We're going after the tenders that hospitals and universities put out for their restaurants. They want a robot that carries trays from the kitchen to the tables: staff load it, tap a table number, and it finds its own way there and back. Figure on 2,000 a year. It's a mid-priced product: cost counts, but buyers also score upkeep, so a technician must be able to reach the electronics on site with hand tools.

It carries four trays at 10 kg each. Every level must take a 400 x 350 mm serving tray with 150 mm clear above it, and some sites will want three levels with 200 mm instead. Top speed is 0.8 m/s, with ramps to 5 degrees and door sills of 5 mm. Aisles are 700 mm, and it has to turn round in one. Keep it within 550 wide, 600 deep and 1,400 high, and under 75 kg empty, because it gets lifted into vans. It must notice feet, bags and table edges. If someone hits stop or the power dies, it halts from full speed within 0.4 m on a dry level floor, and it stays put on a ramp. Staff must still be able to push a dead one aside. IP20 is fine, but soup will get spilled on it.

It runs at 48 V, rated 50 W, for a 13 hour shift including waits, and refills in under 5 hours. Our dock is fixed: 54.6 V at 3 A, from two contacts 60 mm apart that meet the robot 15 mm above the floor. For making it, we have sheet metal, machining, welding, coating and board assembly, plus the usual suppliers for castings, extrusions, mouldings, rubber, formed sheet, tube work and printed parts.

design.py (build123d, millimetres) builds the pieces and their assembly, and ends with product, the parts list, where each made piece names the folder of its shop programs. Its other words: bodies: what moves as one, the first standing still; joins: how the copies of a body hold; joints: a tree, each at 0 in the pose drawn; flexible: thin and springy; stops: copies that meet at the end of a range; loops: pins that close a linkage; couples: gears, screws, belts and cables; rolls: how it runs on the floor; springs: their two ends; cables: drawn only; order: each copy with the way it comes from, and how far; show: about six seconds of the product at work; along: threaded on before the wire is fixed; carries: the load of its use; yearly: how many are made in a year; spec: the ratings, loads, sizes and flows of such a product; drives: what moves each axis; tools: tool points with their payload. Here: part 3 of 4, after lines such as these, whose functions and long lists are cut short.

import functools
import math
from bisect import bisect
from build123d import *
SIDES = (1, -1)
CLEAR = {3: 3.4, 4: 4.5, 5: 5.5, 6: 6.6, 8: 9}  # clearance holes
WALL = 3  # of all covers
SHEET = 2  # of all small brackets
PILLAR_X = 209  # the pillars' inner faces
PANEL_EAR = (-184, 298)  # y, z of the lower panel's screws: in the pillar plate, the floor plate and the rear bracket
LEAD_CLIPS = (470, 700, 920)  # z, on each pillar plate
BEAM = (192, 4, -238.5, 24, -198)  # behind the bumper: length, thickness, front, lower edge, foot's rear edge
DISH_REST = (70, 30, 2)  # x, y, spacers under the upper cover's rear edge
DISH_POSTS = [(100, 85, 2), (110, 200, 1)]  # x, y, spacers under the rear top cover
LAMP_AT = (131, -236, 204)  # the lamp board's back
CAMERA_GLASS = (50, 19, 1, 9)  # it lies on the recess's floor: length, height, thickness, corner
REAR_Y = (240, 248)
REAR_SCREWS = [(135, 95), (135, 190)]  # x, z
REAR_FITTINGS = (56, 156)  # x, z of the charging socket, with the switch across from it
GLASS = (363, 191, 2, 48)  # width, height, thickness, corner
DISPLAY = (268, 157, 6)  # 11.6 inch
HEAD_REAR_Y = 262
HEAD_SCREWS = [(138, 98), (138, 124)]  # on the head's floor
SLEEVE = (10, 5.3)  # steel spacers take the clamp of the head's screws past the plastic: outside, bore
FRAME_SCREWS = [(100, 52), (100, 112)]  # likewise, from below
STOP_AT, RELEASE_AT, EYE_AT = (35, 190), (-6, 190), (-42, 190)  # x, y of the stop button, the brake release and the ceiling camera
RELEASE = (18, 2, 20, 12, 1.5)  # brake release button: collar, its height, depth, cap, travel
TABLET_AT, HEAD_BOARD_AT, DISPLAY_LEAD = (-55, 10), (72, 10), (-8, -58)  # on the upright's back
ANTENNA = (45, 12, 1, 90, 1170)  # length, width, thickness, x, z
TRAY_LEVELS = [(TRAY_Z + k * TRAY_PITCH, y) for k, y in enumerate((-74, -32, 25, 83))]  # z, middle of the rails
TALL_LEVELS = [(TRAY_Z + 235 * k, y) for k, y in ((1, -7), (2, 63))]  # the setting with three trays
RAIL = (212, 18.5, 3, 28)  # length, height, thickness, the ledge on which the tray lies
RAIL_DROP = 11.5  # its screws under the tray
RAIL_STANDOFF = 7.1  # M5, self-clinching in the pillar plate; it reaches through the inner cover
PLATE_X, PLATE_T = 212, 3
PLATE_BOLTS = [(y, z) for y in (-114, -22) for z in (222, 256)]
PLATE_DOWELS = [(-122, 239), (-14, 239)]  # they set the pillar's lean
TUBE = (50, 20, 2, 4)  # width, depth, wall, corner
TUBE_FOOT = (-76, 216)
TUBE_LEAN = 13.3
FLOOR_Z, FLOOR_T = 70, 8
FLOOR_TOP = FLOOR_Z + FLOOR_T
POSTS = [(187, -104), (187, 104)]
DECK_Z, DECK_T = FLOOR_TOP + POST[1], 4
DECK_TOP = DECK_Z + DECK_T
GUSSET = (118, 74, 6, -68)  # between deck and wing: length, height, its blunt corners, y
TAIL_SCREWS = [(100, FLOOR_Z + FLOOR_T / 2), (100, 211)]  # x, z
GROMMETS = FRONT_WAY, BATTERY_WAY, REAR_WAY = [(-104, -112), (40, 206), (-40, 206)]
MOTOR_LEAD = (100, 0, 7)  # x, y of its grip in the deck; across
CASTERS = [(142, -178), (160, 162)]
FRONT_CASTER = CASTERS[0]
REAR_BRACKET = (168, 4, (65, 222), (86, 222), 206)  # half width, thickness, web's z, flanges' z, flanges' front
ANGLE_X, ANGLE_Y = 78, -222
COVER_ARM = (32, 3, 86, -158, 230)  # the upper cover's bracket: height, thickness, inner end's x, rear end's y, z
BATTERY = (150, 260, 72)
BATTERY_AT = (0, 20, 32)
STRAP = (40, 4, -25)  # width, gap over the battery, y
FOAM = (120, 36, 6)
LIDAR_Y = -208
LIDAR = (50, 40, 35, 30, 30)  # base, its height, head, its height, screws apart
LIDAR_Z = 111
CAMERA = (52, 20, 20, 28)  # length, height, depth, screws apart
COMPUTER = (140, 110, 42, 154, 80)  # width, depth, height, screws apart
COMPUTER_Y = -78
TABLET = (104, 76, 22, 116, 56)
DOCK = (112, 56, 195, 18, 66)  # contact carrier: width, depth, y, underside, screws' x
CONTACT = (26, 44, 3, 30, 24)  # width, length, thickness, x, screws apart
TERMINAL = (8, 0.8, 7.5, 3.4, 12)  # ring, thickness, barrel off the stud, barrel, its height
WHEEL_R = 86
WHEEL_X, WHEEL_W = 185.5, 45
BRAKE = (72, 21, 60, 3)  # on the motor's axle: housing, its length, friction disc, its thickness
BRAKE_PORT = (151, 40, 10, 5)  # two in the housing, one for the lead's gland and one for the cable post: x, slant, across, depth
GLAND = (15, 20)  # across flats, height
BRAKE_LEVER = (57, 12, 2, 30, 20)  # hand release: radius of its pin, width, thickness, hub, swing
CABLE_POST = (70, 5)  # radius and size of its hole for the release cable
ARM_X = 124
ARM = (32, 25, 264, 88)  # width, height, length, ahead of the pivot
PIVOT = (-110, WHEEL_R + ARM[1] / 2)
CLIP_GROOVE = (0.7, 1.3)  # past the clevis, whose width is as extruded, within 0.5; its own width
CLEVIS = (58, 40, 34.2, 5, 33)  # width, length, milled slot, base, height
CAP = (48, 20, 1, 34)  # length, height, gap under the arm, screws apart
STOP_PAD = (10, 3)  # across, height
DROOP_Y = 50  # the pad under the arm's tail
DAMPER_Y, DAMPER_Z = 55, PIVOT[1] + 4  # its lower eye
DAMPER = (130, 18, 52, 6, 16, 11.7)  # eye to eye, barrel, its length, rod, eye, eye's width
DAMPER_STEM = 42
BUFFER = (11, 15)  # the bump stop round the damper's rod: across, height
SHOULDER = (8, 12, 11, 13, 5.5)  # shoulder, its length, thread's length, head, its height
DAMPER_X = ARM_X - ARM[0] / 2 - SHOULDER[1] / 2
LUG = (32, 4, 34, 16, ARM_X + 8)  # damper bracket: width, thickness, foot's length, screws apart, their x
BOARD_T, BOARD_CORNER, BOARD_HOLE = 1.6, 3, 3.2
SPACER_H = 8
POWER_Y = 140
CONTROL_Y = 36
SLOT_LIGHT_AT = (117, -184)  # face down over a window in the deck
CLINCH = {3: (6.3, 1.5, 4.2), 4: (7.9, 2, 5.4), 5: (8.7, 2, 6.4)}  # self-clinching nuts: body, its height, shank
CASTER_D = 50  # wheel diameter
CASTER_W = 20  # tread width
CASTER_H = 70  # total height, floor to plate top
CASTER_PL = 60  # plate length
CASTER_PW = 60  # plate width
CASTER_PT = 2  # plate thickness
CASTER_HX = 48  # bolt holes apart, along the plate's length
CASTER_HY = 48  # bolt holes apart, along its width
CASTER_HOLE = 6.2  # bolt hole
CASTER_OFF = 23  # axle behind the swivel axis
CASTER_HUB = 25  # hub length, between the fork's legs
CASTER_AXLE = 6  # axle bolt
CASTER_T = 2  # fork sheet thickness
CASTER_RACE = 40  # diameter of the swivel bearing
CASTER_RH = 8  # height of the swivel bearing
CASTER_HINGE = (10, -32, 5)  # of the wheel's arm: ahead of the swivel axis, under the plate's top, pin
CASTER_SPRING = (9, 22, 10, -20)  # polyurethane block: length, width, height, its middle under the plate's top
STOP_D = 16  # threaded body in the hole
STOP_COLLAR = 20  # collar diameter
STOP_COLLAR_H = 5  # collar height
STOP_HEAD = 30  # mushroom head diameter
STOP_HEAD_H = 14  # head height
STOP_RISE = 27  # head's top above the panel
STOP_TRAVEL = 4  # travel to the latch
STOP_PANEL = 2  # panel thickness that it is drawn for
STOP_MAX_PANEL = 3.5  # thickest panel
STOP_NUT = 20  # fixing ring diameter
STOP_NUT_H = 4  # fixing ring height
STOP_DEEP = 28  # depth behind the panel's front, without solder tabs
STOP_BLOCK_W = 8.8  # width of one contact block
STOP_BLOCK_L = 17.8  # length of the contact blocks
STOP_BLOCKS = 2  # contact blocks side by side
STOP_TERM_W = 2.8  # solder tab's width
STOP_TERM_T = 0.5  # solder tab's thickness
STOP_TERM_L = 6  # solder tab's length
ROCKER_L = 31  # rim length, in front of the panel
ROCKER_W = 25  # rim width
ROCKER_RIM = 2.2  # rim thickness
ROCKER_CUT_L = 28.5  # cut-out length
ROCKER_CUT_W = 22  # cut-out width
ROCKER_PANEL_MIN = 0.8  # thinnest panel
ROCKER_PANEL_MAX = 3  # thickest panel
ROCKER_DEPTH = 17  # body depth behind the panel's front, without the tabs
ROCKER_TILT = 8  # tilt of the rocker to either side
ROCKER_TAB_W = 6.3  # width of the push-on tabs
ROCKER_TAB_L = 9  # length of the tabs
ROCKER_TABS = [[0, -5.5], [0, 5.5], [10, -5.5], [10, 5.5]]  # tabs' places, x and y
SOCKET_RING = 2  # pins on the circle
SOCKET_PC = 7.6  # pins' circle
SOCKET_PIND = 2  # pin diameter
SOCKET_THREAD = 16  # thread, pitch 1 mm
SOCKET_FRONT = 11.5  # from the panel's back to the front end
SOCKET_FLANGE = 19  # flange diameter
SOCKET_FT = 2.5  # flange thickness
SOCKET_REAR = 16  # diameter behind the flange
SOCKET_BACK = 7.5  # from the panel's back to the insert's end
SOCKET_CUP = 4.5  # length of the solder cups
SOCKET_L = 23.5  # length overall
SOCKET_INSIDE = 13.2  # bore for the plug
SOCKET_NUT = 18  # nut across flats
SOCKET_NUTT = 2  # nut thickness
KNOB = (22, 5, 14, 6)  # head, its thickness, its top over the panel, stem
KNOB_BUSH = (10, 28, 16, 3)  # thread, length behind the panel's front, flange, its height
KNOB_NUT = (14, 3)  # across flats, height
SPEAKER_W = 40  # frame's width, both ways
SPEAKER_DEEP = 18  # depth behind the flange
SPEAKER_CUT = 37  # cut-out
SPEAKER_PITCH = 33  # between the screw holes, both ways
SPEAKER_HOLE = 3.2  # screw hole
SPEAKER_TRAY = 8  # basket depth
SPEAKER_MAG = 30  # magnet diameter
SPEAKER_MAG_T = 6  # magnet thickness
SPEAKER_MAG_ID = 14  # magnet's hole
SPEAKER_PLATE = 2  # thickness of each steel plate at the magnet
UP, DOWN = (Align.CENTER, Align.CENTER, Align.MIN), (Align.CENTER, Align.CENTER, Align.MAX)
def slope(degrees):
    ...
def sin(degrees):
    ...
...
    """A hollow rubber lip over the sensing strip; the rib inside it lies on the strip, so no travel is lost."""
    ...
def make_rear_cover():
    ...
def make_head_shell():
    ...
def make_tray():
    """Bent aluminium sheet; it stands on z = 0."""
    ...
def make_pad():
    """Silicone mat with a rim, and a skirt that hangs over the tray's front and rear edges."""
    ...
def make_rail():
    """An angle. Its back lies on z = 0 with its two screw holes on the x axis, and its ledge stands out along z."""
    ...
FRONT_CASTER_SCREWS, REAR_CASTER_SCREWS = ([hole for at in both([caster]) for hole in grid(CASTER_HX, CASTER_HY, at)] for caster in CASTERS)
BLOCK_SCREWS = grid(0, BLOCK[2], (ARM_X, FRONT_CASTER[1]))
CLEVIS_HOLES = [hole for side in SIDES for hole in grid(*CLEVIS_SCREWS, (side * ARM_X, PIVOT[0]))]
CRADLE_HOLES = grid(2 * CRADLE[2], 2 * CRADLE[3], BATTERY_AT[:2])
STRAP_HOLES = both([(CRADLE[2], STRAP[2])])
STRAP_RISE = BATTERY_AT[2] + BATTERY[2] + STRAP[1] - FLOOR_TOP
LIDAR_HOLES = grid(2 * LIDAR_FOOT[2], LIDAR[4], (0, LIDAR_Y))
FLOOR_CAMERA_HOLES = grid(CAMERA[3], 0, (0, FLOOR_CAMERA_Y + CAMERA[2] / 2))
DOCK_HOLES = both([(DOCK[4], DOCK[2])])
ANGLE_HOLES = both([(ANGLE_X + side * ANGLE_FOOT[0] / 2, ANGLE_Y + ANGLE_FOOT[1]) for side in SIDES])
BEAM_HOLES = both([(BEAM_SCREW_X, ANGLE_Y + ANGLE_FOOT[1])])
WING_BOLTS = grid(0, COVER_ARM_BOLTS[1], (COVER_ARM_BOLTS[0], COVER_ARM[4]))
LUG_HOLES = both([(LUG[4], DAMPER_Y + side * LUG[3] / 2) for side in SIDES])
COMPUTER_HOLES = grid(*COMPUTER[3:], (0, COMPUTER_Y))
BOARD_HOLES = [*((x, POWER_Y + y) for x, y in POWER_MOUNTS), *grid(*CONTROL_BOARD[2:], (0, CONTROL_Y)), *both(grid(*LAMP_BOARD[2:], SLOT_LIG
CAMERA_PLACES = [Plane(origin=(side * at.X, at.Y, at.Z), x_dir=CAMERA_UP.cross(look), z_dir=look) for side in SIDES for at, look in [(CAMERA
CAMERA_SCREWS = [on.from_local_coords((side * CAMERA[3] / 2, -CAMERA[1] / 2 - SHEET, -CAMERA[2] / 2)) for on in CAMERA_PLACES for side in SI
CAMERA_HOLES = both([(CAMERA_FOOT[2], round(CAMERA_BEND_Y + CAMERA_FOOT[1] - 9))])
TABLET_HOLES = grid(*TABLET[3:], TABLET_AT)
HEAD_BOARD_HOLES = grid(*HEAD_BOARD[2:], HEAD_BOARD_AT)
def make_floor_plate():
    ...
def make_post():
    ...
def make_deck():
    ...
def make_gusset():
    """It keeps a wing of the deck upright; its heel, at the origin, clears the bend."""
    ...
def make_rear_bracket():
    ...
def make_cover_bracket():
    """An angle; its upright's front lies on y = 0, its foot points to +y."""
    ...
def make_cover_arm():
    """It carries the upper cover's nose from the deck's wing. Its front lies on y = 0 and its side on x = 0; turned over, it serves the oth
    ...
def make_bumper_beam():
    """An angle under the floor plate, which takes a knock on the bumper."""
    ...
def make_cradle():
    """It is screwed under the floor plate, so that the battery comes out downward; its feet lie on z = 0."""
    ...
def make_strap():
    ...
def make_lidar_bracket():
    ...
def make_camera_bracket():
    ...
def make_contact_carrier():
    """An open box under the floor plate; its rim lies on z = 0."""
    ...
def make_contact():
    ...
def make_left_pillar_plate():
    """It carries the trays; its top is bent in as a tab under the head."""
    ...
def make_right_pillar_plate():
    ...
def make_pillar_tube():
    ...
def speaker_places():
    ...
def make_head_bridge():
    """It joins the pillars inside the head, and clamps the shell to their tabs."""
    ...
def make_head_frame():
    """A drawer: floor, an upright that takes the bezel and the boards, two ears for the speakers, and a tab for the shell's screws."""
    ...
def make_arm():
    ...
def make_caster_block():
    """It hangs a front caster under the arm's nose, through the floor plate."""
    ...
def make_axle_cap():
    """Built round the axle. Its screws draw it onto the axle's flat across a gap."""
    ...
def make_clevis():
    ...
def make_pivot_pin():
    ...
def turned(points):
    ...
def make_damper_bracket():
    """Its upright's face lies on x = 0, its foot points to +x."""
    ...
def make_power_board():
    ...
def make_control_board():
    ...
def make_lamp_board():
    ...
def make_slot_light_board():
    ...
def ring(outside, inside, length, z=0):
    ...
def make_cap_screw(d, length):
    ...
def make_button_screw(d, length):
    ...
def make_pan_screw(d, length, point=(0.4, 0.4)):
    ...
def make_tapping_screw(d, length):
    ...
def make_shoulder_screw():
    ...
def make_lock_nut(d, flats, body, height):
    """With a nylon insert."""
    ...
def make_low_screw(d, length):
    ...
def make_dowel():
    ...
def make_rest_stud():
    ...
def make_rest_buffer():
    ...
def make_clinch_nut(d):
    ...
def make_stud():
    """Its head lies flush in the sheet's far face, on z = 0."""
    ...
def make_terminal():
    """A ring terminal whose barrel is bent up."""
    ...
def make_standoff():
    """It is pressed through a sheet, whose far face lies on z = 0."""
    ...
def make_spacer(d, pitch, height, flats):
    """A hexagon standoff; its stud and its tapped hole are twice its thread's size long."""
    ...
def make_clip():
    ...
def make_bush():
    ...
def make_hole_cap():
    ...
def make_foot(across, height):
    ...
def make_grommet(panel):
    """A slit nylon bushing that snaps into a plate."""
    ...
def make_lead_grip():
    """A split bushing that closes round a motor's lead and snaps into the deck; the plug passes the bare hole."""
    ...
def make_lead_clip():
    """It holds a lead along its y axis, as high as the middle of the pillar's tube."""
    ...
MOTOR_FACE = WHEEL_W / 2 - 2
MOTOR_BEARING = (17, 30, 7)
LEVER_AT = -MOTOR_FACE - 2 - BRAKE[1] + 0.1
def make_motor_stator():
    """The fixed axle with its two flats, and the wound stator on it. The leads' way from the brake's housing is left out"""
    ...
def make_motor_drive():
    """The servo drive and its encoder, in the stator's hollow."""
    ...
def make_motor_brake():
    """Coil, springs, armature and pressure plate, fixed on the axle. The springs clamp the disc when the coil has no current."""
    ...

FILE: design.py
def make_brake_lever():
    """Turned either way, it draws the armature off the disc by a ball ramp; the brake's springs turn it back."""
    reach, width, t, hub, _ = BRAKE_LEVER
    with BuildPart() as lever:
        with BuildSketch(Plane.XY.offset(LEVER_AT)):
            Circle(hub / 2 + 8)
            SlotCenterPoint((0, reach / 2), (0, reach), width)
            Circle(hub / 2 + 0.05, mode=Mode.SUBTRACT)
        extrude(amount=t)
        add(peg((0, reach, LEVER_AT), Z, 6, BRAKE_PORT[0] - WHEEL_X - LEVER_AT + 4))
    return lever.part


def make_motor_gland():
    """It stands on z = 0, on the brake's housing."""
    (flats, height), (_, _, across, depth) = GLAND, BRAKE_PORT
    with BuildPart() as gland:
        add(turned([(0, -depth), (across / 2, -depth), (across / 2, 0), (0.48 * flats, 0), (0.48 * flats, height - 4), (across / 2, height), (MOTOR_LEAD[2] / 2 + 0.05, height), (MOTOR_LEAD[2] / 2 + 0.05, 0), (0, 0)]))
        with BuildSketch():
            RegularPolygon(flats / 2, 6, major_radius=False)
        extrude(amount=0.6 * height)
        add(peg((0, 0, 0), Z, MOTOR_LEAD[2] + 0.1, height), mode=Mode.SUBTRACT)
    return gland.part


def make_cable_post():
    """The release cable's sheath bears on it. It stands on z = 0, on the brake's housing."""
    _, slant, across, depth = BRAKE_PORT
    rise, way = CABLE_POST[0] - BRAKE[0] / 2, Vector(0, cos(slant), sin(slant))
    with BuildPart() as post:
        add(peg((0, 0, -depth), Z, across, depth + rise + 9))
        add([peg(Z * rise, way, CABLE_POST[1] + 0.1, 20), peg(Z * rise, -way, 2.5, 20)], mode=Mode.SUBTRACT)
    return post.part


def make_brake_disc():
    """It turns with the hub, on a splined sleeve."""
    top = -MOTOR_FACE - 4.7
    return turned([(12, -MOTOR_FACE), (12, top - BRAKE[3]), (BRAKE[2] / 2, top - BRAKE[3]), (BRAKE[2] / 2, top), (15, top), (15, -MOTOR_FACE)])


def make_motor_bearing():
    return ring(MOTOR_BEARING[1], MOTOR_BEARING[0] + 0.06, MOTOR_BEARING[2], -MOTOR_BEARING[2] / 2)


def make_motor_hub():
    """The outer rotor: rim and both end shields."""
    face, seat_r = MOTOR_FACE, MOTOR_BEARING[1] / 2
    with BuildPart() as hub:
        add(turned([(9.5, -face), (30, -face), (34, 2 - face), (60, 2 - face), (63, -face), (70, -face), (70, face), (63, face), (60, face - 2), (34, face - 2), (30, face), (0, face), (0, face - 2), (seat_r, face - 2), (seat_r, face - 9), (19, face - 9), (22, face - 5), (65, face - 5), (65, 5 - face), (22, 5 - face), (19, 9 - face), (seat_r, 9 - face), (seat_r, 2 - face), (9.5, 2 - face)]))
    return hub.part


def make_motor_magnets():
    with BuildPart() as magnets:
        with BuildSketch(Plane.XY.offset(-9)):
            Circle(65)
            Circle(62.5, mode=Mode.SUBTRACT)
            with PolarLocations(61.3, 30):
                Rectangle(3, 10.5)
        extrude(amount=20)
    return magnets.part


def make_tyre():
    with BuildPart() as tyre:
        add(ring(2 * WHEEL_R, 140, WHEEL_W, -WHEEL_W / 2))
        fillet(tyre.edges().filter_by(GeomType.CIRCLE).group_by(SortBy.RADIUS)[-1], 8)
    return tyre.part


def damper_eye(way, d, length):
    """An eye on the x axis with a stem along z."""
    eye, width = DAMPER[4:]
    with BuildPart() as piece:
        Cylinder(eye / 2, width, rotation=(0, 90, 0))
        add(peg((0, 0, 0), Z * way, d, length))
        Cylinder(SHOULDER[0] / 2 + 0.03, width, rotation=(0, 90, 0), mode=Mode.SUBTRACT)
    return piece.part


def make_damper_barrel():
    _, barrel, length, rod, _, _ = DAMPER
    with BuildPart() as piece:
        add(damper_eye(-1, 10, DAMPER_STEM))
        add(peg((0, 0, -DAMPER_STEM), -Z, barrel, length))
        add(peg((0, 0, -DAMPER_STEM - 3), -Z, rod + 0.1, length), mode=Mode.SUBTRACT)
    return piece.part


def make_buffer():
    """It sits under the barrel, and meets the rod's eye at the end of the arm's travel."""
    return ring(BUFFER[0], DAMPER[3] + 0.2, BUFFER[1], -DAMPER_STEM - DAMPER[2] - BUFFER[1])


def make_damper_rod():
    return damper_eye(1, DAMPER[3], 66)


def make_battery():
    with BuildPart() as battery:
        Box(*BATTERY, align=UP)
        fillet(battery.edges().filter_by(Axis.Z), 6)
        with Locations((BATTERY_WAY[0], BATTERY[1] / 2 - 16, BATTERY[2])):  # its socket
            Box(20, 12, 8, align=UP)
    return battery.part


def make_foam():
    with BuildPart() as foam:
        Box(*FOAM, align=DOWN)
    return foam.part


def make_lidar():
    base, height, head, head_h, apart = LIDAR
    with BuildPart() as lidar:
        Box(base, base, height, align=UP)
        fillet(lidar.edges().filter_by(Axis.Z), 5)
        with Locations((0, 0, height)):
            Cylinder(head / 2 + 4, 3, align=UP)
            Cylinder(head / 2, head_h, align=UP)
        fillet(lidar.edges().sort_by(Axis.Z)[-1], 3)
        with Locations(Location((0, 0, 0), (180, 0, 0))), GridLocations(apart, apart, 2, 2):
            Hole(1.5, 6)
    return lidar.part


def make_depth_camera():
    """Its front lies on z = 0."""
    length, height, depth, apart = CAMERA
    with BuildPart() as camera:
        with BuildSketch():
            RectangleRounded(length, height, 6)
        extrude(amount=-depth)
        with GridLocations(14, 0, 3, 1):  # two eyes and the projector
            Hole(4, 0.4)
        add([peg((side * apart / 2, -height / 2, -depth / 2), Y, 3, 6) for side in SIDES], mode=Mode.SUBTRACT)
    return camera.part


def make_computer(size):
    """A finned case on a mounting plate."""
    width, depth, height, across, along = size
    with BuildPart() as computer:
        with BuildSketch():
            RectangleRounded(across + 10, along + 14, 4)
            holes(grid(across, along), CLEAR[4])
        extrude(amount=2)
        Box(width, depth, height, align=UP)
        with Locations((0, 0, height)), GridLocations(8, 0, width // 8 - 1, 1):
            Box(5, depth, 8, mode=Mode.SUBTRACT)
    return computer.part


def make_glass():
    with BuildPart() as glass:
        with BuildSketch():
            RectangleRounded(*GLASS[:2], GLASS[3])
        extrude(amount=-GLASS[2])
        chamfer(glass.edges().group_by(Axis.Z)[-1], 0.4)
    return glass.part


def make_display():
    with BuildPart() as display:
        Box(*DISPLAY, align=DOWN)
    return display.part


def make_camera_glass():
    """Its back lies on z = 0."""
    with BuildPart() as glass:
        with BuildSketch():
            profile(CAMERA_PANE)
        extrude(amount=CAMERA_GLASS[2])
    return glass.part


def make_ceiling_camera():
    with BuildPart() as camera:
        add(turned([(0, -26), (STOP_D / 2, -26), (STOP_D / 2, 0), (11, 0), (11, 1.5), (9, 3), (5, 3), (4, 3.8), (0, 4.4)]))
    return camera.part


def make_antenna():
    with BuildPart() as antenna:
        Box(*ANTENNA[:3], align=UP)
    return antenna.part


def make_sensing_strip():
    with BuildPart() as strip:
        add(strip_room())
        add(skirt(), mode=Mode.SUBTRACT)
    return strip.part


def make_release_button():
    collar, height, depth, cap, travel = RELEASE
    return turned([(0, -depth), (STOP_D / 2, -depth), (STOP_D / 2, 0), (collar / 2, 0), (collar / 2 - 1, height), (cap / 2 + 0.1, height), (cap / 2 + 0.1, -4 - travel), (0, -4 - travel)])


def make_release_cap():
    _, height, _, cap, _ = RELEASE
    return turned([(0, -4), (cap / 2, -4), (cap / 2, height), (0, height)])


def make_knob_bush():
    d, length, collar, height = KNOB_BUSH
    stem = KNOB[3] / 2 + 0.05
    return turned([(1.25, -length), (d / 2 - 1, -length), (d / 2, 1 - length), (d / 2, 0), (collar / 2, 0), (collar / 2, height - 1), (collar / 2 - 1, height), (stem, height), (stem, 3 - length), (1.25, 3 - length)])


def make_knob():
    across, thickness, top, stem = KNOB
    length, height = KNOB_BUSH[1::2]
    return turned([(0, 3 - length), (stem / 2, 3 - length), (stem / 2, height), (5, height), (5, top - thickness - 2), (across / 2, top - thickness), (across / 2, top - 1.5), (across / 2 - 1.5, top), (0, top)])


def make_knob_nut():
    with BuildPart() as nut:
        with BuildSketch():
            RegularPolygon(KNOB_NUT[0] / 2, 6, major_radius=False)
            Circle(KNOB_BUSH[0] / 2, mode=Mode.SUBTRACT)
        extrude(amount=KNOB_NUT[1])
    return nut.part


def make_caster_plate():
    with BuildPart() as plate:
        with Locations((0, 0, -CASTER_PT / 2)):
            Box(CASTER_PL, CASTER_PW, CASTER_PT)
        fillet(plate.edges().filter_by(Axis.Z), 2.5 * CASTER_PT)
        with GridLocations(CASTER_HX, CASTER_HY, 2, 2):
            Hole(CASTER_HOLE / 2)
        with Locations((0, 0, -CASTER_PT)):  # upper ball race
            Cone(0.36 * CASTER_RACE, 0.46 * CASTER_RACE, 0.45 * CASTER_RH, rotation=(180, 0, 0), align=UP)
        floor = CASTER_PT + CASTER_RH + CASTER_T
        with Locations((0, 0, -floor / 2 - 0.2)):  # king pin, riveted under the fork
            Cylinder(CASTER_AXLE / 2 + 1, floor + 0.4 - CASTER_PT)
        with Locations((0, 0, -floor - 0.2)):
            Cone(0.8 * CASTER_AXLE + 1, 0.6 * CASTER_AXLE, 0.3 * CASTER_AXLE, rotation=(180, 0, 0), align=UP)
        Cylinder(0.8 * CASTER_AXLE, CASTER_PT, mode=Mode.SUBTRACT)  # the pin's head lies sunk in the plate
    return plate.part


def make_caster_fork():
    """The swivelling crown, with two ears for the wheel's arm and a front wall for the spring."""
    top, (x, z, pin), inside = -CASTER_PT - CASTER_RH, CASTER_HINGE, CASTER_HUB + 2 * CASTER_T + 0.6
    front = x + CASTER_SPRING[0] + CASTER_T
    with BuildPart() as fork:
        with BuildSketch(Plane.XZ):
            profile([(-CASTER_RACE / 2, top, 0), (-CASTER_RACE / 2, top - 4, 2), (x - 4, z - 6, 5), (front, z - 6, 8), (front, top, 3)])
        extrude(amount=inside / 2 + CASTER_T, both=True)
        add([brick((-CASTER_RACE, front - CASTER_T), (-inside / 2, inside / 2), (-CASTER_H, top - CASTER_T)), brick((0, front), (-inside / 2, inside / 2), (-CASTER_H, z + 5))], mode=Mode.SUBTRACT)
        with Locations((0, 0, top)):  # lower ball race
            Cone(CASTER_RACE / 2, 0.46 * CASTER_RACE, 0.5 * CASTER_RH, align=UP)
            Cylinder(CASTER_AXLE / 2 + 1.1, 1.5 * CASTER_RH, mode=Mode.SUBTRACT)
        with Locations(Location((x, 0, z), (90, 0, 0))):
            Cylinder(pin / 2, inside + 2 * CASTER_T + 2)
    return fork.part


def make_caster_arm():
    """Two legs that carry the wheel, joined by the bridge that presses the spring."""
    (x, z, pin), axle = CASTER_HINGE, CASTER_D / 2 - CASTER_H
    low, high = (CASTER_SPRING[3] + side * CASTER_SPRING[2] / 2 for side in (-1, 1))
    with BuildPart() as arm:
        with BuildSketch(Plane.XZ):
            profile([(x, high, 0), (x - 4, high, 0), (-CASTER_OFF - 12, axle + 2, 5), (-CASTER_OFF - 4, axle - 10, 5), (x + 6, z - 5, 4), (x + 6, z + 4, 3), (x, low - 1, 0)])
            holes([(x, z)], pin + 0.1)
        extrude(amount=CASTER_HUB / 2 + CASTER_T, both=True)
        add(brick((-CASTER_D, CASTER_D), (-CASTER_HUB / 2, CASTER_HUB / 2), (-CASTER_H, 0)) - brick((x - CASTER_T, CASTER_D), (-CASTER_D, CASTER_D), (low - 1, 1)), mode=Mode.SUBTRACT)
        with Locations(Location((-CASTER_OFF, 0, axle), (90, 0, 0))):
            Cylinder(CASTER_AXLE / 2, CASTER_HUB + 2 * CASTER_T + 1.6 * CASTER_AXLE)
        for side in (-1, 1):  # bolt head and nut
            with BuildSketch(Plane((-CASTER_OFF, side * (CASTER_HUB / 2 + CASTER_T), axle), (1, 0, 0), (0, side, 0))):
                RegularPolygon(0.8 * CASTER_AXLE, 6, major_radius=False)
            extrude(amount=0.65 * CASTER_AXLE)
    return arm.part


def make_caster_spring():
    """Along z, from the arm's bridge to the fork's front wall."""
    length, width, height, _ = CASTER_SPRING
    with BuildPart() as spring:
        with BuildSketch():
            RectangleRounded(width, height, 3)
        extrude(amount=length)
    return spring.part


def make_caster_wheel():
    with BuildPart() as wheel:
        with Locations(Location((-CASTER_OFF, 0, CASTER_D / 2 - CASTER_H), (90, 0, 0))):
            Cylinder(CASTER_D / 2, CASTER_W)
        fillet(wheel.edges().filter_by(GeomType.CIRCLE), 0.16 * CASTER_W)
        for side in (-1, 1):
            with Locations(Location((-CASTER_OFF, side * CASTER_W / 2, CASTER_D / 2 - CASTER_H), (90, 0, 0))):
                Cylinder(0.38 * CASTER_D, 0.06 * CASTER_W, mode=Mode.SUBTRACT)  # the rim lies in from the tread
                Cylinder(0.33 * CASTER_D, 0.6 * CASTER_W, mode=Mode.SUBTRACT)
        with Locations(Location((-CASTER_OFF, 0, CASTER_D / 2 - CASTER_H), (90, 0, 0))):
            Cylinder(0.9 * CASTER_AXLE + 2, CASTER_HUB - 0.4)
            Cylinder(CASTER_AXLE / 2 + 0.1, 2 * CASTER_HUB, mode=Mode.SUBTRACT)
    return wheel.part


def make_stop_body():
    with BuildPart() as body:
        Cylinder(STOP_COLLAR / 2, STOP_COLLAR_H, align=UP)
        fillet(body.edges().group_by(Axis.Z)[-1], 1.2)
        Cylinder(STOP_D / 2, STOP_MAX_PANEL + STOP_NUT_H + 2, rotation=(180, 0, 0), align=UP)
        with Locations((0, 0, STOP_COLLAR_H)):
            Cylinder(0.41 * STOP_D + 0.15, 2 * STOP_TRAVEL + 2, mode=Mode.SUBTRACT)  # the head's stem slides here
    return body.part


def make_stop_head():
    with BuildPart() as head:
        with Locations((0, 0, STOP_RISE - STOP_HEAD_H / 2)):
            Cylinder(STOP_HEAD / 2, STOP_HEAD_H)
        fillet(head.edges().group_by(Axis.Z)[-1], 0.5 * STOP_HEAD_H)
        fillet(head.edges().group_by(Axis.Z)[0], 1.5)
        with Locations((0, 0, STOP_COLLAR_H - 0.8)):
            Cylinder(0.41 * STOP_D, STOP_RISE - STOP_COLLAR_H - 2, align=UP)
        with BuildSketch(Plane.XY.offset(STOP_RISE)):  # arrows that show the way to turn
            for a in (0, 120, 240):
                SlotArc(CenterArc((0, 0), 0.19 * STOP_HEAD, a, 60), 0.035 * STOP_HEAD)
                with Locations(Location((0.19 * STOP_HEAD * math.cos(math.radians(a)), 0.19 * STOP_HEAD * math.sin(math.radians(a)), 0), (0, 0, a + 30))):
                    RegularPolygon(0.07 * STOP_HEAD, 3)
        extrude(amount=-0.7, mode=Mode.SUBTRACT)
    return head.part


def make_stop_nut():
    with BuildPart() as nut:
        with Locations((0, 0, -STOP_PANEL - STOP_NUT_H / 2)):
            Cylinder(STOP_NUT / 2, STOP_NUT_H)
            with PolarLocations(STOP_NUT / 2, 12):
                Cylinder(0.05 * STOP_NUT, STOP_NUT_H, mode=Mode.SUBTRACT)
            Cylinder(STOP_D / 2, STOP_NUT_H, mode=Mode.SUBTRACT)
    return nut.part


def make_stop_contacts():
    top = -STOP_MAX_PANEL - STOP_NUT_H - 2
    with BuildPart() as contacts:
        with Locations((0, 0, top - 3)):
            Box(STOP_COLLAR, STOP_COLLAR, 6)  # coupling on the body's end
        fillet(contacts.edges().filter_by(Axis.Z), 2)
        with Locations((0, 0, (top - 6 - STOP_DEEP) / 2)):
            with GridLocations(STOP_BLOCK_W, 0, STOP_BLOCKS, 1):
                Box(STOP_BLOCK_W - 0.3, STOP_BLOCK_L, STOP_DEEP + top - 6)
        with Locations((0, 0, -STOP_DEEP - STOP_TERM_L / 2)):
            with GridLocations(STOP_BLOCK_W, STOP_BLOCK_L - 1.6 * STOP_TERM_W, STOP_BLOCKS, 2):
                Box(STOP_TERM_W, STOP_TERM_T, STOP_TERM_L)
    return contacts.part


def make_rocker_housing():
    with BuildPart() as housing:
        with Locations((0, 0, ROCKER_RIM / 2)):
            Box(ROCKER_L, ROCKER_W, ROCKER_RIM)
        fillet(housing.edges().filter_by(Axis.Z), 1)
        chamfer(housing.faces().sort_by(Axis.Z)[-1].edges(), 0.5)
        with Locations((0, 0, -ROCKER_DEPTH / 2)):
            Box(ROCKER_CUT_L - 0.3, ROCKER_CUT_W - 0.3, ROCKER_DEPTH)
        with BuildSketch(Plane.XZ):  # snap wedges at both ends; their slopes take every panel thickness
            end = ROCKER_CUT_L / 2 - 0.2
            Polygon((end, -ROCKER_PANEL_MIN), (end + 0.75, -ROCKER_PANEL_MAX - 0.4), (end, -ROCKER_DEPTH * 0.65), align=None)
            mirror(about=Plane.YZ)
        extrude(amount=ROCKER_CUT_W * 0.22, both=True)
        with Locations((0, 0, -2.5 - ROCKER_L / 10)):  # well for the rocker
            Box(ROCKER_CUT_L - 2.3, ROCKER_CUT_W - 1.7, ROCKER_L, align=UP, mode=Mode.SUBTRACT)
        with Locations(Location((0, 0, ROCKER_RIM / 2), (90, 0, 0))):
            Cylinder(0.65, ROCKER_CUT_W - 0.8, mode=Mode.SUBTRACT)  # the rocker's pivots snap in here
        with Locations(*[(x, y, -ROCKER_DEPTH - ROCKER_TAB_L / 2) for x, y in ROCKER_TABS]):
            Box(0.8, ROCKER_TAB_W, ROCKER_TAB_L)
        with Locations(*[Location((x, y, -ROCKER_DEPTH - ROCKER_TAB_L * 0.6), (0, 90, 0)) for x, y in ROCKER_TABS]):
            Cylinder(ROCKER_TAB_W / 7, 2, mode=Mode.SUBTRACT)
    return housing.part


def make_rocker_rocker():
    r, slope = ROCKER_CUT_L / 2 - 1.3, math.tan(math.radians(ROCKER_TILT))
    top = ROCKER_RIM / 2 + 0.3  # height of the V's bottom above the pivot
    with BuildPart() as level:
        with BuildSketch(Plane.XZ):
            Circle(r)
            Polygon((0, top), (r, top + r * slope), (r, -2), (-r, -2), (-r, top + r * slope), align=None, mode=Mode.INTERSECT)
        extrude(amount=ROCKER_CUT_W / 2 - 1, both=True)
        with Locations(Location((0, 0, 0), (90, 0, 0))):
            Cylinder(0.6, ROCKER_CUT_W - 0.9)
        with BuildSketch(Plane(Location((0.55 * r, 0, top + 0.55 * r * slope), (0, -ROCKER_TILT, 0)))):
            Rectangle(r * 0.4, 0.6)  # I: on
        extrude(amount=-0.2, mode=Mode.SUBTRACT)
        with BuildSketch(Plane(Location((-0.55 * r, 0, top + 0.55 * r * slope), (0, ROCKER_TILT, 0)))):
            Circle(r * 0.2)  # O: off
            Circle(r * 0.2 - 0.5, mode=Mode.SUBTRACT)
        extrude(amount=-0.2, mode=Mode.SUBTRACT)
    with BuildPart() as rocker:
        with Locations(Location((0, 0, ROCKER_RIM / 2), (0, -ROCKER_TILT, 0))):
            add(level.part)
    return rocker.part


def make_socket_shell():
    with BuildPart() as shell:
        with BuildSketch(Plane.XY.offset(-SOCKET_BACK)):
            Circle(SOCKET_REAR / 2)
        extrude(amount=SOCKET_BACK)
        with BuildSketch(Plane.XY.offset(-SOCKET_FT)):
            Circle(SOCKET_FLANGE / 2)
        extrude(amount=SOCKET_FT)
        with BuildSketch():
            Circle(SOCKET_THREAD / 2)
        extrude(amount=SOCKET_FRONT)
        chamfer(shell.faces().sort_by(Axis.Z)[-1].edges(), 0.4)
        Cylinder(SOCKET_INSIDE / 2, 3 * SOCKET_L, mode=Mode.SUBTRACT)
        with Locations((0, SOCKET_INSIDE / 2, 0)):  # the slot for the plug's key
            Box(2.2, 1.2, SOCKET_FRONT + 1, align=UP, mode=Mode.SUBTRACT)
    return shell.part


def make_socket_insert():
    with BuildPart() as insert:
        with Locations((0, 0, -SOCKET_BACK)):
            Cylinder(SOCKET_INSIDE / 2 - 0.03, SOCKET_BACK + 1, align=UP)
        with PolarLocations(SOCKET_PC / 2, SOCKET_RING, start_angle=90 + 180 / SOCKET_RING):
            Cylinder(SOCKET_PIND / 2 + 0.03, 3 * SOCKET_L, mode=Mode.SUBTRACT)
    return insert.part


def make_socket_pins():
    with BuildPart() as pins:
        with BuildSketch(Plane.XY.offset(-SOCKET_BACK - SOCKET_CUP)):
            with PolarLocations(SOCKET_PC / 2, SOCKET_RING, start_angle=90 + 180 / SOCKET_RING):
                Circle(SOCKET_PIND / 2)
        extrude(amount=SOCKET_L - 2)
        chamfer(pins.faces().group_by(Axis.Z)[-1].edges(), 0.2 * SOCKET_PIND)
        with BuildSketch(Plane.XY.offset(-SOCKET_BACK - SOCKET_CUP)):  # hollow ends for the solder
            with PolarLocations(SOCKET_PC / 2, SOCKET_RING, start_angle=90 + 180 / SOCKET_RING):
                Circle(0.32 * SOCKET_PIND)
        extrude(amount=SOCKET_CUP - 0.5, mode=Mode.SUBTRACT)
    return pins.part


def make_socket_nut():
    with BuildPart() as nut:
        with BuildSketch(Plane.XY.offset(2)):
            RegularPolygon(SOCKET_NUT / 2, 6, major_radius=False)
            Circle(SOCKET_THREAD / 2 + 0.04, mode=Mode.SUBTRACT)
        extrude(amount=SOCKET_NUTT)
    return nut.part


def make_speaker_frame():
    a, b = SPEAKER_CUT / 2 - 1.5, min(SPEAKER_MAG / 2 + 3, SPEAKER_CUT / 2 - 2)
    with BuildPart() as frame:
        with BuildSketch(Plane.XZ):  # 0.8 mm sheet, pressed to a bowl
            with BuildLine():
                Polyline((0, -SPEAKER_TRAY), (b, -SPEAKER_TRAY), (a + 0.9, 0), (a + 0.9, 0.8), (a, 0.8), (b - 0.9, -SPEAKER_TRAY + 0.8), (0, -SPEAKER_TRAY + 0.8), close=True)
            make_face()
        revolve(axis=Axis.Z)
        with PolarLocations((a + b) / 2, 4):
            with Locations((0, 0, -SPEAKER_TRAY * 0.48)):
                Box(12, SPEAKER_CUT * 0.42, SPEAKER_TRAY * 0.5, mode=Mode.SUBTRACT)  # windows behind the cone
        with BuildSketch():
            with BuildSketch(mode=Mode.PRIVATE) as rounds:
                Circle(SPEAKER_W / 2)
                with GridLocations(SPEAKER_PITCH, SPEAKER_PITCH, 2, 2):
                    Circle(SPEAKER_HOLE)
            make_hull(rounds.sketch.edges())
            Circle(a, mode=Mode.SUBTRACT)
            with GridLocations(SPEAKER_PITCH, SPEAKER_PITCH, 2, 2):
                Circle(SPEAKER_HOLE / 2, mode=Mode.SUBTRACT)
        extrude(amount=0.8)
        with Locations((0, 0, -SPEAKER_TRAY), (0, 0, -SPEAKER_TRAY - SPEAKER_PLATE - SPEAKER_MAG_T)):
            Cylinder(SPEAKER_MAG / 2 - 1, SPEAKER_PLATE, align=DOWN)
        with Locations((0, 0, -SPEAKER_TRAY)):
            Cylinder(SPEAKER_MAG_ID / 2 - 2, SPEAKER_DEEP - SPEAKER_TRAY, align=DOWN)  # the pole
    return frame.part


def make_speaker_magnet():
    with BuildPart() as magnet:
        with Locations((0, 0, -SPEAKER_TRAY - SPEAKER_PLATE)):
            Cylinder(SPEAKER_MAG / 2, SPEAKER_MAG_T, align=DOWN)
            Cylinder(SPEAKER_MAG_ID / 2, SPEAKER_MAG_T, align=DOWN, mode=Mode.SUBTRACT)
        chamfer(magnet.edges().filter_by(GeomType.CIRCLE), 0.5)
    return magnet.part


def make_speaker_cone():
    a, c, low, roll = SPEAKER_CUT / 2 - 1.5, SPEAKER_MAG_ID / 2 - 1.4, -SPEAKER_TRAY + 2.5, 0.08 * SPEAKER_W
    with BuildPart() as cone:
        with BuildSketch(Plane.XZ):  # edge, half-round roll, cone and dust cap: one curve drawn twice, 0.4 mm apart
            with BuildLine():
                for z in (0.8, 1.2):
                    Line((a + 1.5, z), (a - 0.5, z))
                    ThreePointArc((a - 0.5, z), (a - 0.5 - roll / 2, z + 0.35 * roll), (a - 0.5 - roll, z))
                    Line((a - 0.5 - roll, z), (c, low + z))
                    ThreePointArc((c, low + z), (c / 2, low + z + 0.26 * c), (0, low + z + 0.35 * c))
                Line((a + 1.5, 0.8), (a + 1.5, 1.2))
                Line((0, low + 0.35 * c + 0.8), (0, low + 0.35 * c + 1.2))
            make_face()
        revolve(axis=Axis.Z)
        with BuildSketch(Plane.XY.offset(0.8)):  # the card ring that holds the edge down
            Circle(SPEAKER_W / 2 - 0.5)
            Circle(a + 0.5, mode=Mode.SUBTRACT)
            with GridLocations(SPEAKER_PITCH, SPEAKER_PITCH, 2, 2):
                Circle(SPEAKER_HOLE, mode=Mode.SUBTRACT)
        extrude(amount=1.2)
    return cone.part


def make_speaker_terminals():
    inner = SPEAKER_MAG / 2 - 0.9
    long = min(SPEAKER_CUT / 2 - 0.8, SPEAKER_MAG / 2 + 8) - inner  # so that the tags pass the cut-out
    with BuildPart() as terminals:
        with Locations((0, -inner, -SPEAKER_TRAY)):
            Box(10, 2.8, 1, align=(Align.CENTER, Align.MAX, Align.MAX))  # fibre board under the bowl's floor
        with Locations((-3, -inner, -SPEAKER_TRAY - 1), (3, -inner, -SPEAKER_TRAY - 1)):
            Box(2.4, long, 0.5, align=(Align.CENTER, Align.MAX, Align.MAX))
    return terminals.part


# Where the pieces stand

def flat(places, z, way=Z):
    return [seat((x, y, z), way, X) for x, y, *_ in places]


def outward(places, shift=0, way=1):
    """Places (x, y, z) of the left side and their twins on the right, each with its z axis pointing out, or in."""
    return [seat((side * (x + shift), y, z), X * side * way, Y * side * way) for side in SIDES for x, y, z in places]


def behind_upright(places, depth):
    return [seat(UPRIGHT.from_local_coords((x, y, -depth)), -FACE.z_dir, -X) for x, y in places]


def on_head_floor(places, height, way):
    return [seat(HEAD_FLOOR.from_local_coords((x, y, height)), HEAD_FLOOR.z_dir * way, X) for x, y in both(places)]


def before_upright(places):
    return [Location(UPRIGHT) * Pos(x, y) for x, y in places]


def beside_tube(z):
    """The y at which a lead runs up behind a pillar's tube."""
    return TUBE_FOOT[0] + 38 + (z - TUBE_FOOT[1]) * slope(TUBE_LEAN)


def on_brake(end):
    """The front (-1) or rear port of each brake's housing."""
    x, slant, _, _ = BRAKE_PORT
    way = Vector(0, end * sin(slant), cos(slant))
    return [seat(Vector(side * x, 0, WHEEL_R) + way * BRAKE[0] / 2, way, X) for side in SIDES]


GLAND_PLACES, POST_PLACES = on_brake(-1), on_brake(1)
KNOB_PLACES = [seat(at, Y, X) for at in KNOB_SEATS]
CASTER_PLACES = [seat((x, y, FLOOR_Z), Z, Y * math.copysign(1, y)) for x, y in both(CASTERS)]  # their wheels point inward
ARM_PLACES = flat(both([(ARM_X, PIVOT[0])]), PIVOT[1])
MOTOR_PLACES = outward([(WHEEL_X, 0, WHEEL_R)])
DAMPER_EYES = [(DAMPER_X, DAMPER_Y, DAMPER_Z + rise) for rise in (0, DAMPER[0])]
BOARD_Z = DECK_TOP + SPACER_H
POWER_PLACE, CONTROL_PLACE = flat([(0, POWER_Y), (0, CONTROL_Y)], BOARD_Z)
SLOT_LIGHT_PLACES = [seat((side * SLOT_LIGHT_AT[0], SLOT_LIGHT_AT[1], BOARD_Z + BOARD_T), -Z, -X) for side in SIDES]

LAMP_PLACES = [seat((side * LAMP_AT[0], *LAMP_AT[1:]), -Y, X) for side in SIDES]
HEAD_BOARD_PLACE, = behind_upright([HEAD_BOARD_AT], SHEET + SPACER_H)
TABLET_PLACE, = behind_upright([TABLET_AT], SHEET)
STOP_PLACE, RELEASE_PLACE, EYE_PLACE = [seat(RECESS_FLOOR.from_local_coords((x, y - STOP_AT[1])), RECESS_FLOOR.z_dir, X) for x, y in (STOP_AT, RELEASE_AT, EYE_AT)]
ANTENNA_PLACES = [seat((x, HEAD_REAR_Y - WALL, ANTENNA[4]), -Y, X) for x, in both([ANTENNA[3:4]])]
ROCKER_PLACE = seat((-REAR_FITTINGS[0], REAR_Y[1], REAR_FITTINGS[1]), Y, Z)
SOCKET_PLACE = seat(SOCKET_SEAT, Y, X)
CONTACT_HOLES = grid(2 * CONTACT[3], CONTACT[4], (0, DOCK[2]))
CONTACT_PLACES = [seat((side * CONTACT[3], DOCK[2], DOCK[3]), Z, -X * side) for side in SIDES]  # on the contacts' backs
REST_PLACES = flat(both([DISH_REST]), DECK_TOP + DISH_REST[2] * SPACER_LONG)
PLATE_OUT = PLATE_X + PLATE_T

if __name__ == "__main__":
    m3_pan, m4_pan, m4_long_pan = make_pan_screw(3, 6), make_pan_screw(4, 8), make_pan_screw(4, 10)
    m4_short, m4, m4_long = (make_button_screw(4, length) for length in (6, 8, 10))
    m5_short, m5, m5_long = (make_button_screw(5, length) for length in (8, 10, 16))
    m6_short, m6, m6_long = (make_button_screw(6, length) for length in (8, 12, 16))
    m3_nut, m4_nut, m5_nut = map(make_clinch_nut, CLINCH)
    rail_screw, head_screw, cap_screw, m6_cap, tray_screw = make_cap_screw(5, 10), make_cap_screw(5, 14), make_cap_screw(6, 30), make_cap_screw(6, 40), make_low_screw(4, 8)
    rail_standoff, hole_cap, head_sleeve, dowel, rest_stud, rest_buffer = ring(RAIL_STANDOFF, 5, PLATE_OUT - PILLAR_X), make_hole_cap(), ring(*SLEEVE, 2 * WALL), make_dowel(), make_rest_stud(), make_rest_buffer()
    m8, m8_long, lock_nut, shoulder_screw = make_cap_screw(8, 16), make_cap_screw(8, 20), make_lock_nut(8, 13, 6.8, 9.2), make_shoulder_screw()
    lamp_screw, pillar_screw, cover_screw = make_tapping_screw(2.9, 9.5), make_tapping_screw(3.5, 13), make_tapping_screw(4.2, 13)
    spacer, long_spacer, standoff, grommet = make_spacer(3, 0.5, SPACER_H, 5.5), make_spacer(4, 0.7, SPACER_LONG, 7), make_standoff(), make_grommet(DECK_T)
    gusset, lead_grip, lead_clip, slot_light_board = make_gusset(), make_lead_grip(), make_lead_clip(), make_slot_light_board()
    caster_plate, caster_fork, caster_arm, caster_spring, caster_wheel = make_caster_plate(), make_caster_fork(), make_caster_arm(), make_caster_spring(), make_caster_wheel()
    arm, axle_cap, clevis, pivot_pin, bush, clip = make_arm(), make_axle_cap(), make_clevis(), make_pivot_pin(), make_bush(), make_clip()
    stator, drive, bearing, hub, magnets, tyre = make_motor_stator(), make_motor_drive(), make_motor_bearing(), make_motor_hub(), make_motor_magnets(), make_tyre()
    brake, brake_disc, caster_block, stop_pad, cover_arm = make_motor_brake(), make_brake_disc(), make_caster_block(), make_foot(*STOP_PAD), make_cover_arm()
    brake_lever, gland, cable_post, knob_bush, knob, knob_nut, buffer = make_brake_lever(), make_motor_gland(), make_cable_post(), make_knob_bush(), make_knob(), make_knob_nut(), make_buffer()
    damper_barrel, damper_rod, damper_bracket, damper_nut = make_damper_barrel(), make_damper_rod(), make_damper_bracket(), make_lock_nut(6, 10, 5.2, 7)
    stud, terminal, wave_washer, terminal_nut = make_stud(), make_terminal(), ring(9, 4.3, 0.5), make_lock_nut(4, 7, 3.2, 5)
    post, cover_bracket, contact, depth_camera, camera_glass, lamp_board = make_post(), make_cover_bracket(), make_contact(), make_depth_camera(), make_camera_glass(), make_lamp_board()
    tube, rail, tray, pad, antenna, ring_nut = make_pillar_tube(), make_rail(), make_tray(), make_pad(), make_antenna(), make_stop_nut()
    speaker_frame, speaker_magnet, speaker_cone, speaker_tags = make_speaker_frame(), make_speaker_magnet(), make_speaker_cone(), make_speaker_terminals()
    assembly = Compound(children=[
        make_floor_plate(),  # Floor plate-1
        *[place * caster_plate for place in CASTER_PLACES],  # Caster plate
        *[place * caster_fork for place in CASTER_PLACES],  # Caster fork
        *[place * caster_arm for place in CASTER_PLACES],  # Caster arm
        *[place * seat((CASTER_HINGE[0], 0, CASTER_SPRING[3]), X, Y) * caster_spring for place in CASTER_PLACES],  # Caster spring
        *[place * caster_wheel for place in CASTER_PLACES],  # Caster wheel
        *[place * m6_short for place in flat(REAR_CASTER_SCREWS, FLOOR_Z - CASTER_PT, -Z)],  # Caster screw
        *[place * m6_long for place in flat(FRONT_CASTER_SCREWS, FLOOR_Z - CASTER_PT, -Z)],  # Front caster screw
        *[seat((side * FRONT_CASTER[0], FRONT_CASTER[1], FLOOR_Z), Z, X * side) * caster_block for side in SIDES],  # Caster block
        *[place * m6_cap for place in flat(both(BLOCK_SCREWS), WHEEL_R + ARM[1])],  # Block screw
        *[place * stop_pad for place in flat(both([(ARM_X, DROOP_Y)]), FLOOR_TOP, -Z)],  # Droop pad
        *[place * arm for place in ARM_PLACES],  # Swing arm
        *[place * seat((side * ARM[0] / 2, 0, 0), X * side, Y) * bush for place in ARM_PLACES for side in SIDES],  # Pivot bush
        *[place * clevis for place in ARM_PLACES],  # Clevis
        *[place * pivot_pin for place in outward([(ARM_X - CLEVIS[0] / 2, *PIVOT)])],  # Pivot pin
        *[place * Rot(0, 0, -90) * clip for place in outward([(ARM_X + CLEVIS[0] / 2 + CLIP_GROOVE[0] + 0.05, *PIVOT)])],  # Pivot clip
        *[place * m6_cap for place in flat(CLEVIS_HOLES, FLOOR_TOP + CLEVIS[4])],  # Clevis screw
        *[place * stator for place in MOTOR_PLACES],  # Motor stator
        *[place * drive for place in MOTOR_PLACES],  # Motor drive
        *[place * brake for place in MOTOR_PLACES],  # Motor brake
        *[place * brake_disc for place in MOTOR_PLACES],  # Brake disc
        *[place * brake_lever for place in MOTOR_PLACES],  # Brake lever
        *[place * cable_post for place in POST_PLACES],  # Brake cable post
        *[place * gland for place in GLAND_PLACES],  # Motor gland
        *[place * Pos(0, 0, side * (MOTOR_FACE - 5.5)) * bearing for place in MOTOR_PLACES for side in SIDES],  # Motor bearing
        *[place * hub for place in MOTOR_PLACES],  # Motor hub
        *[place * magnets for place in MOTOR_PLACES],  # Motor magnets
        *[place * tyre for place in MOTOR_PLACES],  # Tyre
        *[place * axle_cap for place in flat(both([(ARM_X, 0)]), WHEEL_R)],  # Axle cap
        *[place * cap_screw for place in flat(both(grid(0, CAP[3], (ARM_X, 0))), WHEEL_R - CAP[1] - CAP[2], -Z)],  # Axle cap screw
        *[Pos(at) * damper_rod for at in both(DAMPER_EYES[:1])],  # Damper rod
        *[Pos(at) * damper_barrel for at in both(DAMPER_EYES[1:])],  # Damper barrel
        *[Pos(at) * buffer for at in both(DAMPER_EYES[1:])],  # Buffer
        *[place * shoulder_screw for place in outward(DAMPER_EYES, SHOULDER[1] / 2, -1)],  # Damper screw
        *[place * damper_nut for place in outward(DAMPER_EYES[1:], SHOULDER[1] / 2 + LUG[1])],  # Damper nut
        *[seat((side * (ARM_X - ARM[0] / 2), DAMPER_Y, DECK_TOP), Z, X * side) * damper_bracket for side in SIDES],  # Damper bracket
        *[place * m4 for place in flat(LUG_HOLES, DECK_TOP + LUG[1])],  # Damper bracket screw
        Pos(0, DOCK[2], FLOOR_TOP) * make_grommet(FLOOR_T),  # Floor grommet-1
        Pos(0, DOCK[2], FLOOR_Z) * make_contact_carrier(),  # Contact carrier-1
        *[place * contact for place in flat(both([(CONTACT[3], DOCK[2])]), DOCK[3] - CONTACT[2])],  # Dock contact
        *[place * m3_pan for place in flat(CONTACT_HOLES, DOCK[3] + WALL)],  # Contact screw
        *[place * Pos(0, 0, -CONTACT[2]) * stud for place in CONTACT_PLACES],  # Contact stud
        *[place * terminal for place in CONTACT_PLACES],  # Contact terminal
        *[place * Pos(0, 0, TERMINAL[1]) * wave_washer for place in CONTACT_PLACES],  # Contact washer
        *[place * Pos(0, 0, TERMINAL[1] + 0.5) * terminal_nut for place in CONTACT_PLACES],  # Contact nut
        *[place * m4_long for place in flat(DOCK_HOLES, FLOOR_Z - WALL, -Z)],  # Carrier screw
        Pos(0, BATTERY_AT[1], FLOOR_Z - SHEET) * make_cradle(),  # Battery cradle-1
        *[place * m5 for place in flat(CRADLE_HOLES, FLOOR_Z - SHEET, -Z)],  # Cradle screw
        Pos(BATTERY_AT) * make_battery(),  # Battery-1
        Pos(0, STRAP[2], FLOOR_TOP) * make_strap(),  # Battery strap-1
        Pos(0, STRAP[2], FLOOR_TOP + STRAP_RISE) * make_foam(),  # Foam pad-1
        *[place * m5_short for place in flat(STRAP_HOLES, FLOOR_TOP + SHEET)],  # Strap screw
        Pos(0, LIDAR_Y, FLOOR_TOP) * make_lidar_bracket(),  # Lidar bracket-1
        Pos(0, LIDAR_Y, LIDAR_Z) * make_lidar(),  # Lidar-1
        *[place * m3_pan for place in flat(grid(LIDAR[4], LIDAR[4], (0, LIDAR_Y)), LIDAR_Z - SHEET, -Z)],  # Lidar screw
        *[place * m4 for place in flat(LIDAR_HOLES, FLOOR_TOP + SHEET)],  # Lidar bracket screw
        make_bumper_beam(),  # Bumper beam-1
        *[place * m6 for place in flat(BEAM_HOLES, FLOOR_Z - BEAM[1], -Z)],  # Beam screw
        *[Pos(side * ANGLE_X, ANGLE_Y, FLOOR_TOP) * cover_bracket for side in SIDES],  # Cover bracket
        *[place * m5_nut for place in flat(ANGLE_HOLES, FLOOR_TOP + SHEET)],  # Cover bracket nut
        *[place * m5_long for place in flat(ANGLE_HOLES, FLOOR_Z - BEAM[1], -Z)],  # Lower bracket screw
        *[seat((side * (PLATE_X - DECK_T), ANGLE_Y, COVER_ARM[4]), Z * side, X * side) * cover_arm for side in SIDES],  # Cover arm
        *[place * m5_short for place in outward([(PLATE_X, *at) for at in WING_BOLTS])],  # Upper bracket screw
        *[place * post for place in flat(both(POSTS), FLOOR_TOP)],  # Post
        *[place * m8_long for place in flat(both(POSTS), FLOOR_Z, -Z)],  # Post screw
        make_deck(),  # Deck-1
        *[seat((side * (PLATE_X - DECK_T), GUSSET[3], DECK_TOP), Y * side, -X * side) * gusset for side in SIDES],  # Gusset
        *[place * m8 for place in flat(both(POSTS), DECK_TOP)],  # Deck screw
        *[place * dowel for place in outward([(PLATE_X - DECK_T, *at) for at in PLATE_DOWELS])],  # Pillar dowel
        *[place * grommet for place in flat(GROMMETS, DECK_TOP)],  # Grommet
        *[place * lead_grip for place in flat(both([MOTOR_LEAD]), DECK_TOP)],  # Lead grip
        *[place * spacer for place in flat(BOARD_HOLES, DECK_TOP)],  # Board spacer
        POWER_PLACE * make_power_board(),  # Power board-1
        CONTROL_PLACE * make_control_board(),  # Control board-1
        *[place * slot_light_board for place in SLOT_LIGHT_PLACES],  # Slot light board
        *[place * m3_pan for place in flat(BOARD_HOLES, BOARD_Z + BOARD_T)],  # Board screw
        Pos(0, COMPUTER_Y, DECK_TOP) * make_computer(COMPUTER),  # Navigation computer-1
        *[place * m4_short for place in flat(COMPUTER_HOLES, DECK_TOP + 2)],  # Computer screw
        make_camera_bracket(),  # Camera bracket-1
        *[Location(on) * depth_camera for on in (*CAMERA_PLACES, FLOOR_CAMERA)],  # Depth camera
        *[place * m3_pan for place in (*(seat(at, -CAMERA_UP, X) for at in CAMERA_SCREWS), *flat(FLOOR_CAMERA_HOLES, LIDAR_Z))],  # Camera screw
        *[place * m4_short for place in flat(CAMERA_HOLES, DECK_TOP + SHEET)],  # Camera bracket screw
        make_left_pillar_plate(),  # Left pillar plate-1
        make_right_pillar_plate(),  # Right pillar plate-1
        *[seat((side * (PLATE_OUT + TUBE[1] / 2), *TUBE_FOOT), (0, sin(TUBE_LEAN), cos(TUBE_LEAN)), X) * tube for side in SIDES],  # Pillar tube
        *[place * rail_standoff for place in outward([(PLATE_OUT, *at) for at in rail_bolts(TRAY_LEVELS + TALL_LEVELS)], way=-1)],  # Rail standoff
        *[place * m5_nut for place in on_head_floor(HEAD_SCREWS, -WALL - PLATE_T, -1)],  # Head nut
        *[place * m4_nut for place in outward([(PLATE_X, *PANEL_EAR)], way=-1)],  # Panel nut
        *[seat((side * PLATE_OUT, beside_tube(z), z), X * side, (0, cos(TUBE_LEAN), -sin(TUBE_LEAN))) * lead_clip for side in SIDES for z in LEAD_CLIPS],  # Lead clip
        *[place * m8_long for place in outward([(PLATE_OUT, *at) for at in PLATE_BOLTS])],  # Pillar bolt
        *[place * lock_nut for place in outward([(PLATE_X - DECK_T, *at) for at in PLATE_BOLTS], way=-1)],  # Pillar nut
        make_lower_cover(),  # Lower front cover-1
        make_sensing_strip(),  # Sensing strip-1
        make_bumper(),  # Bumper-1
        *[seat((x, y + SHEET, z), Y, X) * cover_screw for x, y, z in both(LOWER_SCREWS)],  # Lower cover screw
        make_upper_cover(),  # Upper front cover-1
        make_lap_seal(),  # Lap seal-1
        make_left_lens(),  # Left lens-1
        make_right_lens(),  # Right lens-1
        *[Location(on) * camera_glass for on in (*(place.offset(WALL) for place in CAMERA_PLACES), FLOOR_PANE)],  # Camera glass
        *[place * lamp_board for place in LAMP_PLACES],  # Lamp board
        *[seat((x, y + BOARD_T, z), Y, X) * lamp_screw for x, y, z in both(LAMP_SCREWS)],  # Lamp screw
        *[seat((x, y + COVER_ARM[1], z), Y, X) * cover_screw for x, y, z in both(UPPER_SCREWS)],  # Upper cover screw
        make_rear_bracket(),  # Rear bracket-1
        *[place * knob_bush for place in KNOB_PLACES],  # Release knob bush
        *[place * knob for place in KNOB_PLACES],  # Release knob
        *[place * Pos(0, 0, -REAR_BRACKET[1] - KNOB_NUT[1]) * knob_nut for place in KNOB_PLACES],  # Release knob nut
        *[seat((x, REAR_SEAT_Y, z), Y, X) * m4_long for x, z in both(TAIL_SCREWS)],  # Rear bracket screw
        *[Pos(x, y, DECK_TOP + level * SPACER_LONG) * long_spacer for level in (0, 1) for x, y, count in both([*DISH_POSTS, DISH_REST]) if level < count],  # Cover spacer
        *[place * rest_stud for place in REST_PLACES],  # Cover rest stud
        *[place * rest_buffer for place in REST_PLACES],  # Cover rest
        make_top_cover(),  # Top cover-1
        *[Pos(x, y, z + WALL) * m4_pan for x, y, z in both(DISH_SCREWS)],  # Top cover screw
        make_rear_cover(),  # Rear cover-1
        ROCKER_PLACE * make_rocker_housing(),  # Power switch-1
        ROCKER_PLACE * make_rocker_rocker(),  # Power switch rocker-1
        SOCKET_PLACE * make_socket_shell(),  # Charging socket-1
        SOCKET_PLACE * make_socket_insert(),  # Socket insert-1
        SOCKET_PLACE * make_socket_pins(),  # Socket pins-1
        SOCKET_PLACE * Pos(0, 0, WALL - 2) * make_socket_nut(),  # Socket nut-1
        *[seat((x, REAR_SEAT_Y + WALL, z), Y, X) * m4_pan for x, z in both(REAR_SCREWS)],  # Rear cover screw
        make_left_inner_cover(),  # Left inner cover-1
        make_right_inner_cover(),  # Right inner cover-1
        *[place * hole_cap for place in outward([(PILLAR_X, *at) for at in rail_bolts(TALL_LEVELS)], way=-1)],  # Hole cap
        *[place * rail for place in outward([(PILLAR_X, y, z - RAIL_DROP) for z, y in TRAY_LEVELS], way=-1)],  # Tray rail
        *[place * rail_screw for place in outward([(PILLAR_X - RAIL[2], *at) for at in rail_bolts(TRAY_LEVELS)], way=-1)],  # Rail screw
        make_left_neck(),  # Left neck fairing-1
        make_right_neck(),  # Right neck fairing-1
        make_head_shell(),  # Head shell-1
        STOP_PLACE * make_stop_body(),  # Stop button-1
        STOP_PLACE * make_stop_head(),  # Stop button head-1
        STOP_PLACE * Pos(0, 0, STOP_PANEL - WALL) * ring_nut,  # Stop button nut-1
        STOP_PLACE * make_stop_contacts(),  # Stop button contacts-1
        RELEASE_PLACE * make_release_button(),  # Release button-1
        RELEASE_PLACE * make_release_cap(),  # Release button cap-1
        RELEASE_PLACE * Pos(0, 0, STOP_PANEL - WALL) * ring_nut,  # Release button nut-1
        EYE_PLACE * make_ceiling_camera(),  # Ceiling camera-1
        EYE_PLACE * Pos(0, 0, STOP_PANEL - WALL) * ring_nut,  # Camera nut-1
        *[place * antenna for place in ANTENNA_PLACES],  # Antenna
        Location(HEAD_FLOOR.offset(WALL)) * make_head_bridge(),  # Head bridge-1
        *[place * head_sleeve for place in on_head_floor(HEAD_SCREWS, -WALL, 1)],  # Head sleeve
        *[place * head_screw for place in on_head_floor(HEAD_SCREWS, WALL + SHEET, 1)],  # Head screw
        make_head_frame(),  # Head frame-1
        *[place * m4_nut for place in on_head_floor(FRAME_SCREWS, WALL + 2 * SHEET, 1)],  # Head frame nut
        *[place * m4 for place in on_head_floor(FRAME_SCREWS, WALL, -1)],  # Head frame screw
        *[seat((x, y - SHEET, z), -Y, X) * m4_nut for x, y, z in FACE_SCREWS],  # Face nut
        *[seat((x, y + WALL, z), Y, X) * m4_pan for x, y, z in FACE_SCREWS],  # Face screw
        *[place * m4_nut for place in before_upright(TABLET_HOLES)],  # Interface nut
        *[place * Pos(x, y, -SHEET) * Rot(180, 0, 0) * m3_nut for place in speaker_places() for x, y in grid(SPEAKER_PITCH, SPEAKER_PITCH)],  # Speaker nut
        behind_upright([DISPLAY_LEAD], SHEET)[0] * make_grommet(SHEET),  # Head grommet-1
        *[place * speaker_frame for place in speaker_places()],  # Speaker frame
        *[place * speaker_magnet for place in speaker_places()],  # Speaker magnet
        *[place * speaker_cone for place in speaker_places()],  # Speaker cone
        *[place * speaker_tags for place in speaker_places()],  # Speaker tags
        *[place * Pos(x, y, 0.8) * m3_pan for place in speaker_places() for x, y in grid(SPEAKER_PITCH, SPEAKER_PITCH)],  # Speaker screw
        TABLET_PLACE * make_computer(TABLET),  # Interface computer-1
        *[place * m4 for place in behind_upright(TABLET_HOLES, SHEET + 2)],  # Interface screw
        *[place * standoff for place in behind_upright(HEAD_BOARD_HOLES, 0)],  # Head board standoff
